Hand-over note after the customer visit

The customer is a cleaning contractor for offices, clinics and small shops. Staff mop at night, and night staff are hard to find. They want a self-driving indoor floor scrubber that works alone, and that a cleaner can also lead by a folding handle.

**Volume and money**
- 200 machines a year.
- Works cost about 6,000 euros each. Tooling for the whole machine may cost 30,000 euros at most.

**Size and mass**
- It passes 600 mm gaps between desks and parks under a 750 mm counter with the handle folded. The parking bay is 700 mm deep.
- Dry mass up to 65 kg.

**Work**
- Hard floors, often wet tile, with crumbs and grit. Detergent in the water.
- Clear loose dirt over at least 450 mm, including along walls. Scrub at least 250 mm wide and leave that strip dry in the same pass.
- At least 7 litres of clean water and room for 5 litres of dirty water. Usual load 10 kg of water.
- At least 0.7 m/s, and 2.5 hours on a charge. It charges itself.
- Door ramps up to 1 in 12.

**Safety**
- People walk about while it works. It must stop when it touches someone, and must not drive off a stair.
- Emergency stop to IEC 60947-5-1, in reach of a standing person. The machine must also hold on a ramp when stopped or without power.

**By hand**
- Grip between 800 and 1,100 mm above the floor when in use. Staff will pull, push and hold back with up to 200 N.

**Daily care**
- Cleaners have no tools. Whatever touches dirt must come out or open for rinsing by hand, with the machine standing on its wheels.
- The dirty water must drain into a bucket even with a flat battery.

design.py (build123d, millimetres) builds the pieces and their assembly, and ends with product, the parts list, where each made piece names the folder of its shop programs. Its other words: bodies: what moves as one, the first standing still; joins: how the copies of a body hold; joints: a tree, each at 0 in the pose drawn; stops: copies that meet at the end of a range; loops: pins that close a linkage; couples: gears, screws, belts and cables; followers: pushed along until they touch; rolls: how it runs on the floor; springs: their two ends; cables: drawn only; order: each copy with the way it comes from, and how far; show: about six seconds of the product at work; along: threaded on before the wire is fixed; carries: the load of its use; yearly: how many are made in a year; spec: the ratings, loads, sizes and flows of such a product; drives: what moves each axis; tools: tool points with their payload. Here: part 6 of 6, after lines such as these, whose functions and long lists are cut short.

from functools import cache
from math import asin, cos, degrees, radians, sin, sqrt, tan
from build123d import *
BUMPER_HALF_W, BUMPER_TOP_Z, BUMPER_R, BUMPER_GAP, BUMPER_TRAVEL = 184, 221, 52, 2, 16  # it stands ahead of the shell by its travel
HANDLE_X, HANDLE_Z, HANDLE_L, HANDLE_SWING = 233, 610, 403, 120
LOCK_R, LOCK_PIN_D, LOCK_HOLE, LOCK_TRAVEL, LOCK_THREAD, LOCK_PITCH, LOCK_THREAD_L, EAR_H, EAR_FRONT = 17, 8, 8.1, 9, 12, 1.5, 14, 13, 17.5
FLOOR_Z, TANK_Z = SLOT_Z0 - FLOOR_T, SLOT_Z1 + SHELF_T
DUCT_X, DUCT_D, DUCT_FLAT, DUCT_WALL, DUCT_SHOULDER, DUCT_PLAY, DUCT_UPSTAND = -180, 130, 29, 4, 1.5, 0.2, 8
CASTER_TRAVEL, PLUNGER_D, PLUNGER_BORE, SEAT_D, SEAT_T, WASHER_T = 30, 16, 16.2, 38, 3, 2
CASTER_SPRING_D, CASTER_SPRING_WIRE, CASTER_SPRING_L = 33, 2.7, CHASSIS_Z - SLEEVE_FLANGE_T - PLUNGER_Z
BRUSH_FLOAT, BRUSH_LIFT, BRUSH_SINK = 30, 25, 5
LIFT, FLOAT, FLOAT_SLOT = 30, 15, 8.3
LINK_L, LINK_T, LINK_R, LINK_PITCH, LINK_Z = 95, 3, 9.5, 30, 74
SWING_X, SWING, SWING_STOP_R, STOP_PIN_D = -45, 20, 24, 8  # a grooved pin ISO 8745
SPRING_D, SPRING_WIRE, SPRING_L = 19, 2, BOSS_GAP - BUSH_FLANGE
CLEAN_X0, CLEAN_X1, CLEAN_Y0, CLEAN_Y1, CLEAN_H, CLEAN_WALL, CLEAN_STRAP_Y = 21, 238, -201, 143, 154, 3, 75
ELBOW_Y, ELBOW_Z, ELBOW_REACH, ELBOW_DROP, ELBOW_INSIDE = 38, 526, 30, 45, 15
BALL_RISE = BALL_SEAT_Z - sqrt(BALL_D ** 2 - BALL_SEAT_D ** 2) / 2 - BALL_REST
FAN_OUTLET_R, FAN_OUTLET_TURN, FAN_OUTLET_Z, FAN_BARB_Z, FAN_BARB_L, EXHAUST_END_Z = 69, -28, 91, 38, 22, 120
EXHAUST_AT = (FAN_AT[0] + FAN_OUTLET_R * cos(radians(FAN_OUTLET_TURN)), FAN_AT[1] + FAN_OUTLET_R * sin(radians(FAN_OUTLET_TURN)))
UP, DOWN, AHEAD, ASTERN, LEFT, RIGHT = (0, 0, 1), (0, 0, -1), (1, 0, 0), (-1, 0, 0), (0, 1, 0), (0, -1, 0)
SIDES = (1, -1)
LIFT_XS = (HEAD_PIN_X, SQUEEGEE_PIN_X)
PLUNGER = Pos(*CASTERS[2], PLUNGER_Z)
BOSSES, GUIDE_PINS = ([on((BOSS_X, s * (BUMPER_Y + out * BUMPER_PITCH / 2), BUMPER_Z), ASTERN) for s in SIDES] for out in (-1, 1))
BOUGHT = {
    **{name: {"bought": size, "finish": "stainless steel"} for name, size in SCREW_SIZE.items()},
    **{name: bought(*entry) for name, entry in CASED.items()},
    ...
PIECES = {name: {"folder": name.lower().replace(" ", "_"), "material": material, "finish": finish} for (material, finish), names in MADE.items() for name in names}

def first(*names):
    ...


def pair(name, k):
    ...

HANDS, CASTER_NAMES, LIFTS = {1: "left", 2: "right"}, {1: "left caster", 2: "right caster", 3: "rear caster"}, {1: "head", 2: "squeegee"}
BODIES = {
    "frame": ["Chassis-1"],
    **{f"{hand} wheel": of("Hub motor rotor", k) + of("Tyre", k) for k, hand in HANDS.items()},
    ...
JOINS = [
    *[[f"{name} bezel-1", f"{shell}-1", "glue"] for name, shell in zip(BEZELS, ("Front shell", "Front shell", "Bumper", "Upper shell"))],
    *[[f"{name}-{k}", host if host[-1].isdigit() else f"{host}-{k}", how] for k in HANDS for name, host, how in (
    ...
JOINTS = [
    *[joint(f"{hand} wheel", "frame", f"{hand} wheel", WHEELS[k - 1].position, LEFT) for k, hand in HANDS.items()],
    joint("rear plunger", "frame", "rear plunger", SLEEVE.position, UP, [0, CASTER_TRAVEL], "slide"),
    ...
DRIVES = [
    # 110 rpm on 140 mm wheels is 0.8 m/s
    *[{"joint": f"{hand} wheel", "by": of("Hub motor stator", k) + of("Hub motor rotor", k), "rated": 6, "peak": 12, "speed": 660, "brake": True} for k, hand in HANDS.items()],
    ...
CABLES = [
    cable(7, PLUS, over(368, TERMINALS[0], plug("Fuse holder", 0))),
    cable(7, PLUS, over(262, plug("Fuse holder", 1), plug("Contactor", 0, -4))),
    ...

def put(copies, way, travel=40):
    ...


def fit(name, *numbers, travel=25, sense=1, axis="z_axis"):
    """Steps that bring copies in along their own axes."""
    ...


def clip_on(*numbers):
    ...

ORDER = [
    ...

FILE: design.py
    put("Handle pin-1", RIGHT, 100), *clip_on(9), *fit("Pin set screw"), put(first("Lock body", "Lock plunger"), LEFT),
    put(pair("Side brush", 1), DOWN), put("Debris tray-1", AHEAD, 180),
]


def lowered(name):
    return {f"{name} lift": -FLOAT, f"{name} float.slide": FLOAT}


def raised(name, height=LIFT):
    return {f"{name} lift": height, f"{name} float.slide": 0}


def brushes(height):
    return {f"{hand} brush lift": height for hand in HANDS.values()}


SHOW = [
    {"light": True, "seconds": 0.2},
    # Edges are swept first, dry and slowly astern: the side brushes lead, and feed the roller under the raised squeegee
    {"move": lowered("head") | raised("squeegee", FLOAT), "seconds": 0.4},
    {"move": {"roll": -200, "left brush": 720, "right brush": -720, "roller": -1080}, "seconds": 1.1, "steady": True},
    # Then it scrubs and dries ahead, with the side brushes lifted
    {"move": lowered("squeegee") | brushes(BRUSH_LIFT), "seconds": 0.4},
    {"move": {"roll": 300, "roller": -2520}, "seconds": 1.3, "steady": True},
    {"move": {"squeegee swing": 15}, "seconds": 0.2},
    {"move": {"squeegee swing": 0, "handle lock": LOCK_TRAVEL}, "seconds": 0.2},
    {"move": raised("head") | raised("squeegee") | {"handle": HANDLE_SWING, "lid": 100}, "seconds": 1.2},
    {"move": {"handle lock": 0}, "seconds": 0.2},
    {"move": {"handle lock": LOCK_TRAVEL}, "seconds": 0.2},
    {"move": raised("head", 0) | raised("squeegee", 0) | brushes(0) | {"handle": 0, "lid": 0}, "seconds": 1.1},
    {"move": {"handle lock": 0}, "seconds": 0.1},
]

product = {
    "name": "Indoor floor cleaning robot",
    "yearly": 200,
    "pieces": PIECES | BOUGHT,
    "bodies": BODIES,
    "joins": JOINS,
    "joints": JOINTS,
    "drives": DRIVES,
    "loops": [{"between": [f"{name} {member}", f"{name} carrier"], "at": [x, 0, z], "axis": LEFT}
              for name, x in zip(LIFTS.values(), LIFT_XS) for member, z in (("lower link", LINK_Z), ("rod", LINK_Z + LINK_PITCH))],
    "couples": [{"follows": "roller rotor", "drive": "roller", "between": first("Motor pulley", "Roller pulley"), "belt": "Belt-1"}],
    "followers": [{"joint": f"{hand} brush float", "between": [f"Brush bracket-{k}", f"Brush lift screw-{k}"], "toward": -1} for k, hand in HANDS.items()],
    "stops": [{"joint": "handle", "at": 0, "between": first("Handle rest", "Deck")},
              {"joint": "handle", "at": HANDLE_SWING, "between": first("Handle stem", "Handle fork")},
              {"joint": "lid", "at": 0, "between": first("Lid", "Upper shell")},
              {"joint": "bumper", "at": 0, "between": ["Guide clip-1", "Guide bush-2"]},
              {"joint": "bumper", "at": BUMPER_TRAVEL, "between": first("Bumper boss", "Bumper guide")},
              {"joint": "rear plunger", "at": 0, "between": first("Caster washer", "Chassis")},
              {"joint": "rear plunger", "at": CASTER_TRAVEL, "between": first("Spring seat", "Caster sleeve")},
              {"joint": "float ball", "at": 0, "between": first("Float ball", "Float basket")},
              {"joint": "float ball", "at": BALL_RISE, "between": first("Float ball", "Float housing")},
              *[{"joint": f"{hand} brush float", "at": BRUSH_FLOAT, "between": [f"Brush slider-{k}", "Chassis-1"]} for k, hand in HANDS.items()],
              *[{"joint": f"{name} float.slide", "at": end, "between": [f"Actuator pin-{k}", f"Actuator mast-{2 * k}"]} for k, name in LIFTS.items() for end in (0, 2 * FLOAT)],
              *[{"joint": "squeegee swing", "at": s * SWING, "between": first("Swing stop pin", "Squeegee yoke")} for s in SIDES]],
    "springs": [{"copy": f"Bumper spring-{k}", "from": ["frame", list((at * Pos(0, 0, SPRING_L)).position)], "to": ["bumper", list(at.position)]}
                for k, at in enumerate(GUIDE_PINS, 1)]
               + [{"copy": "Caster spring-1", "from": ["frame", list((PLUNGER * Pos(0, 0, CASTER_SPRING_L)).position)], "to": ["rear plunger", list(PLUNGER.position)]}],
    "rolls": {"along": AHEAD, "wheels": [[f"{hand} wheel", f"Tyre-{k}"] for k, hand in HANDS.items()]
                                        + [[f"{name} wheel", f"Caster wheel-{k}"] for k, name in CASTER_NAMES.items()]},
    "tools": [{"on": "Clean water tank-1", "at": [147, -30, TANK_Z + CLEAN_WALL], "payload_kg": 10}],
    "carries": [{"on": ["Tank shelf-1"], "newtons": 140}],  # the most: both tanks full
    "cables": CABLES,
    "order": ORDER,
    "show": SHOW,
    # The air's 0.15 bar is suction, below the room's pressure
    "spec": {"grams": 55000, "volts": 25.6, "watts": 330, "run_hours": 2.5, "loads": [{"joint": "handle", "newtons": 200}],
             "flows": [{"of": "air", "bar": 0.15, "in": [DUCT_X, ELBOW_Y, ELBOW_Z - ELBOW_DROP + 3], "out": [*EXHAUST_AT, EXHAUST_END_Z + 6], "bore": 12}]},
}
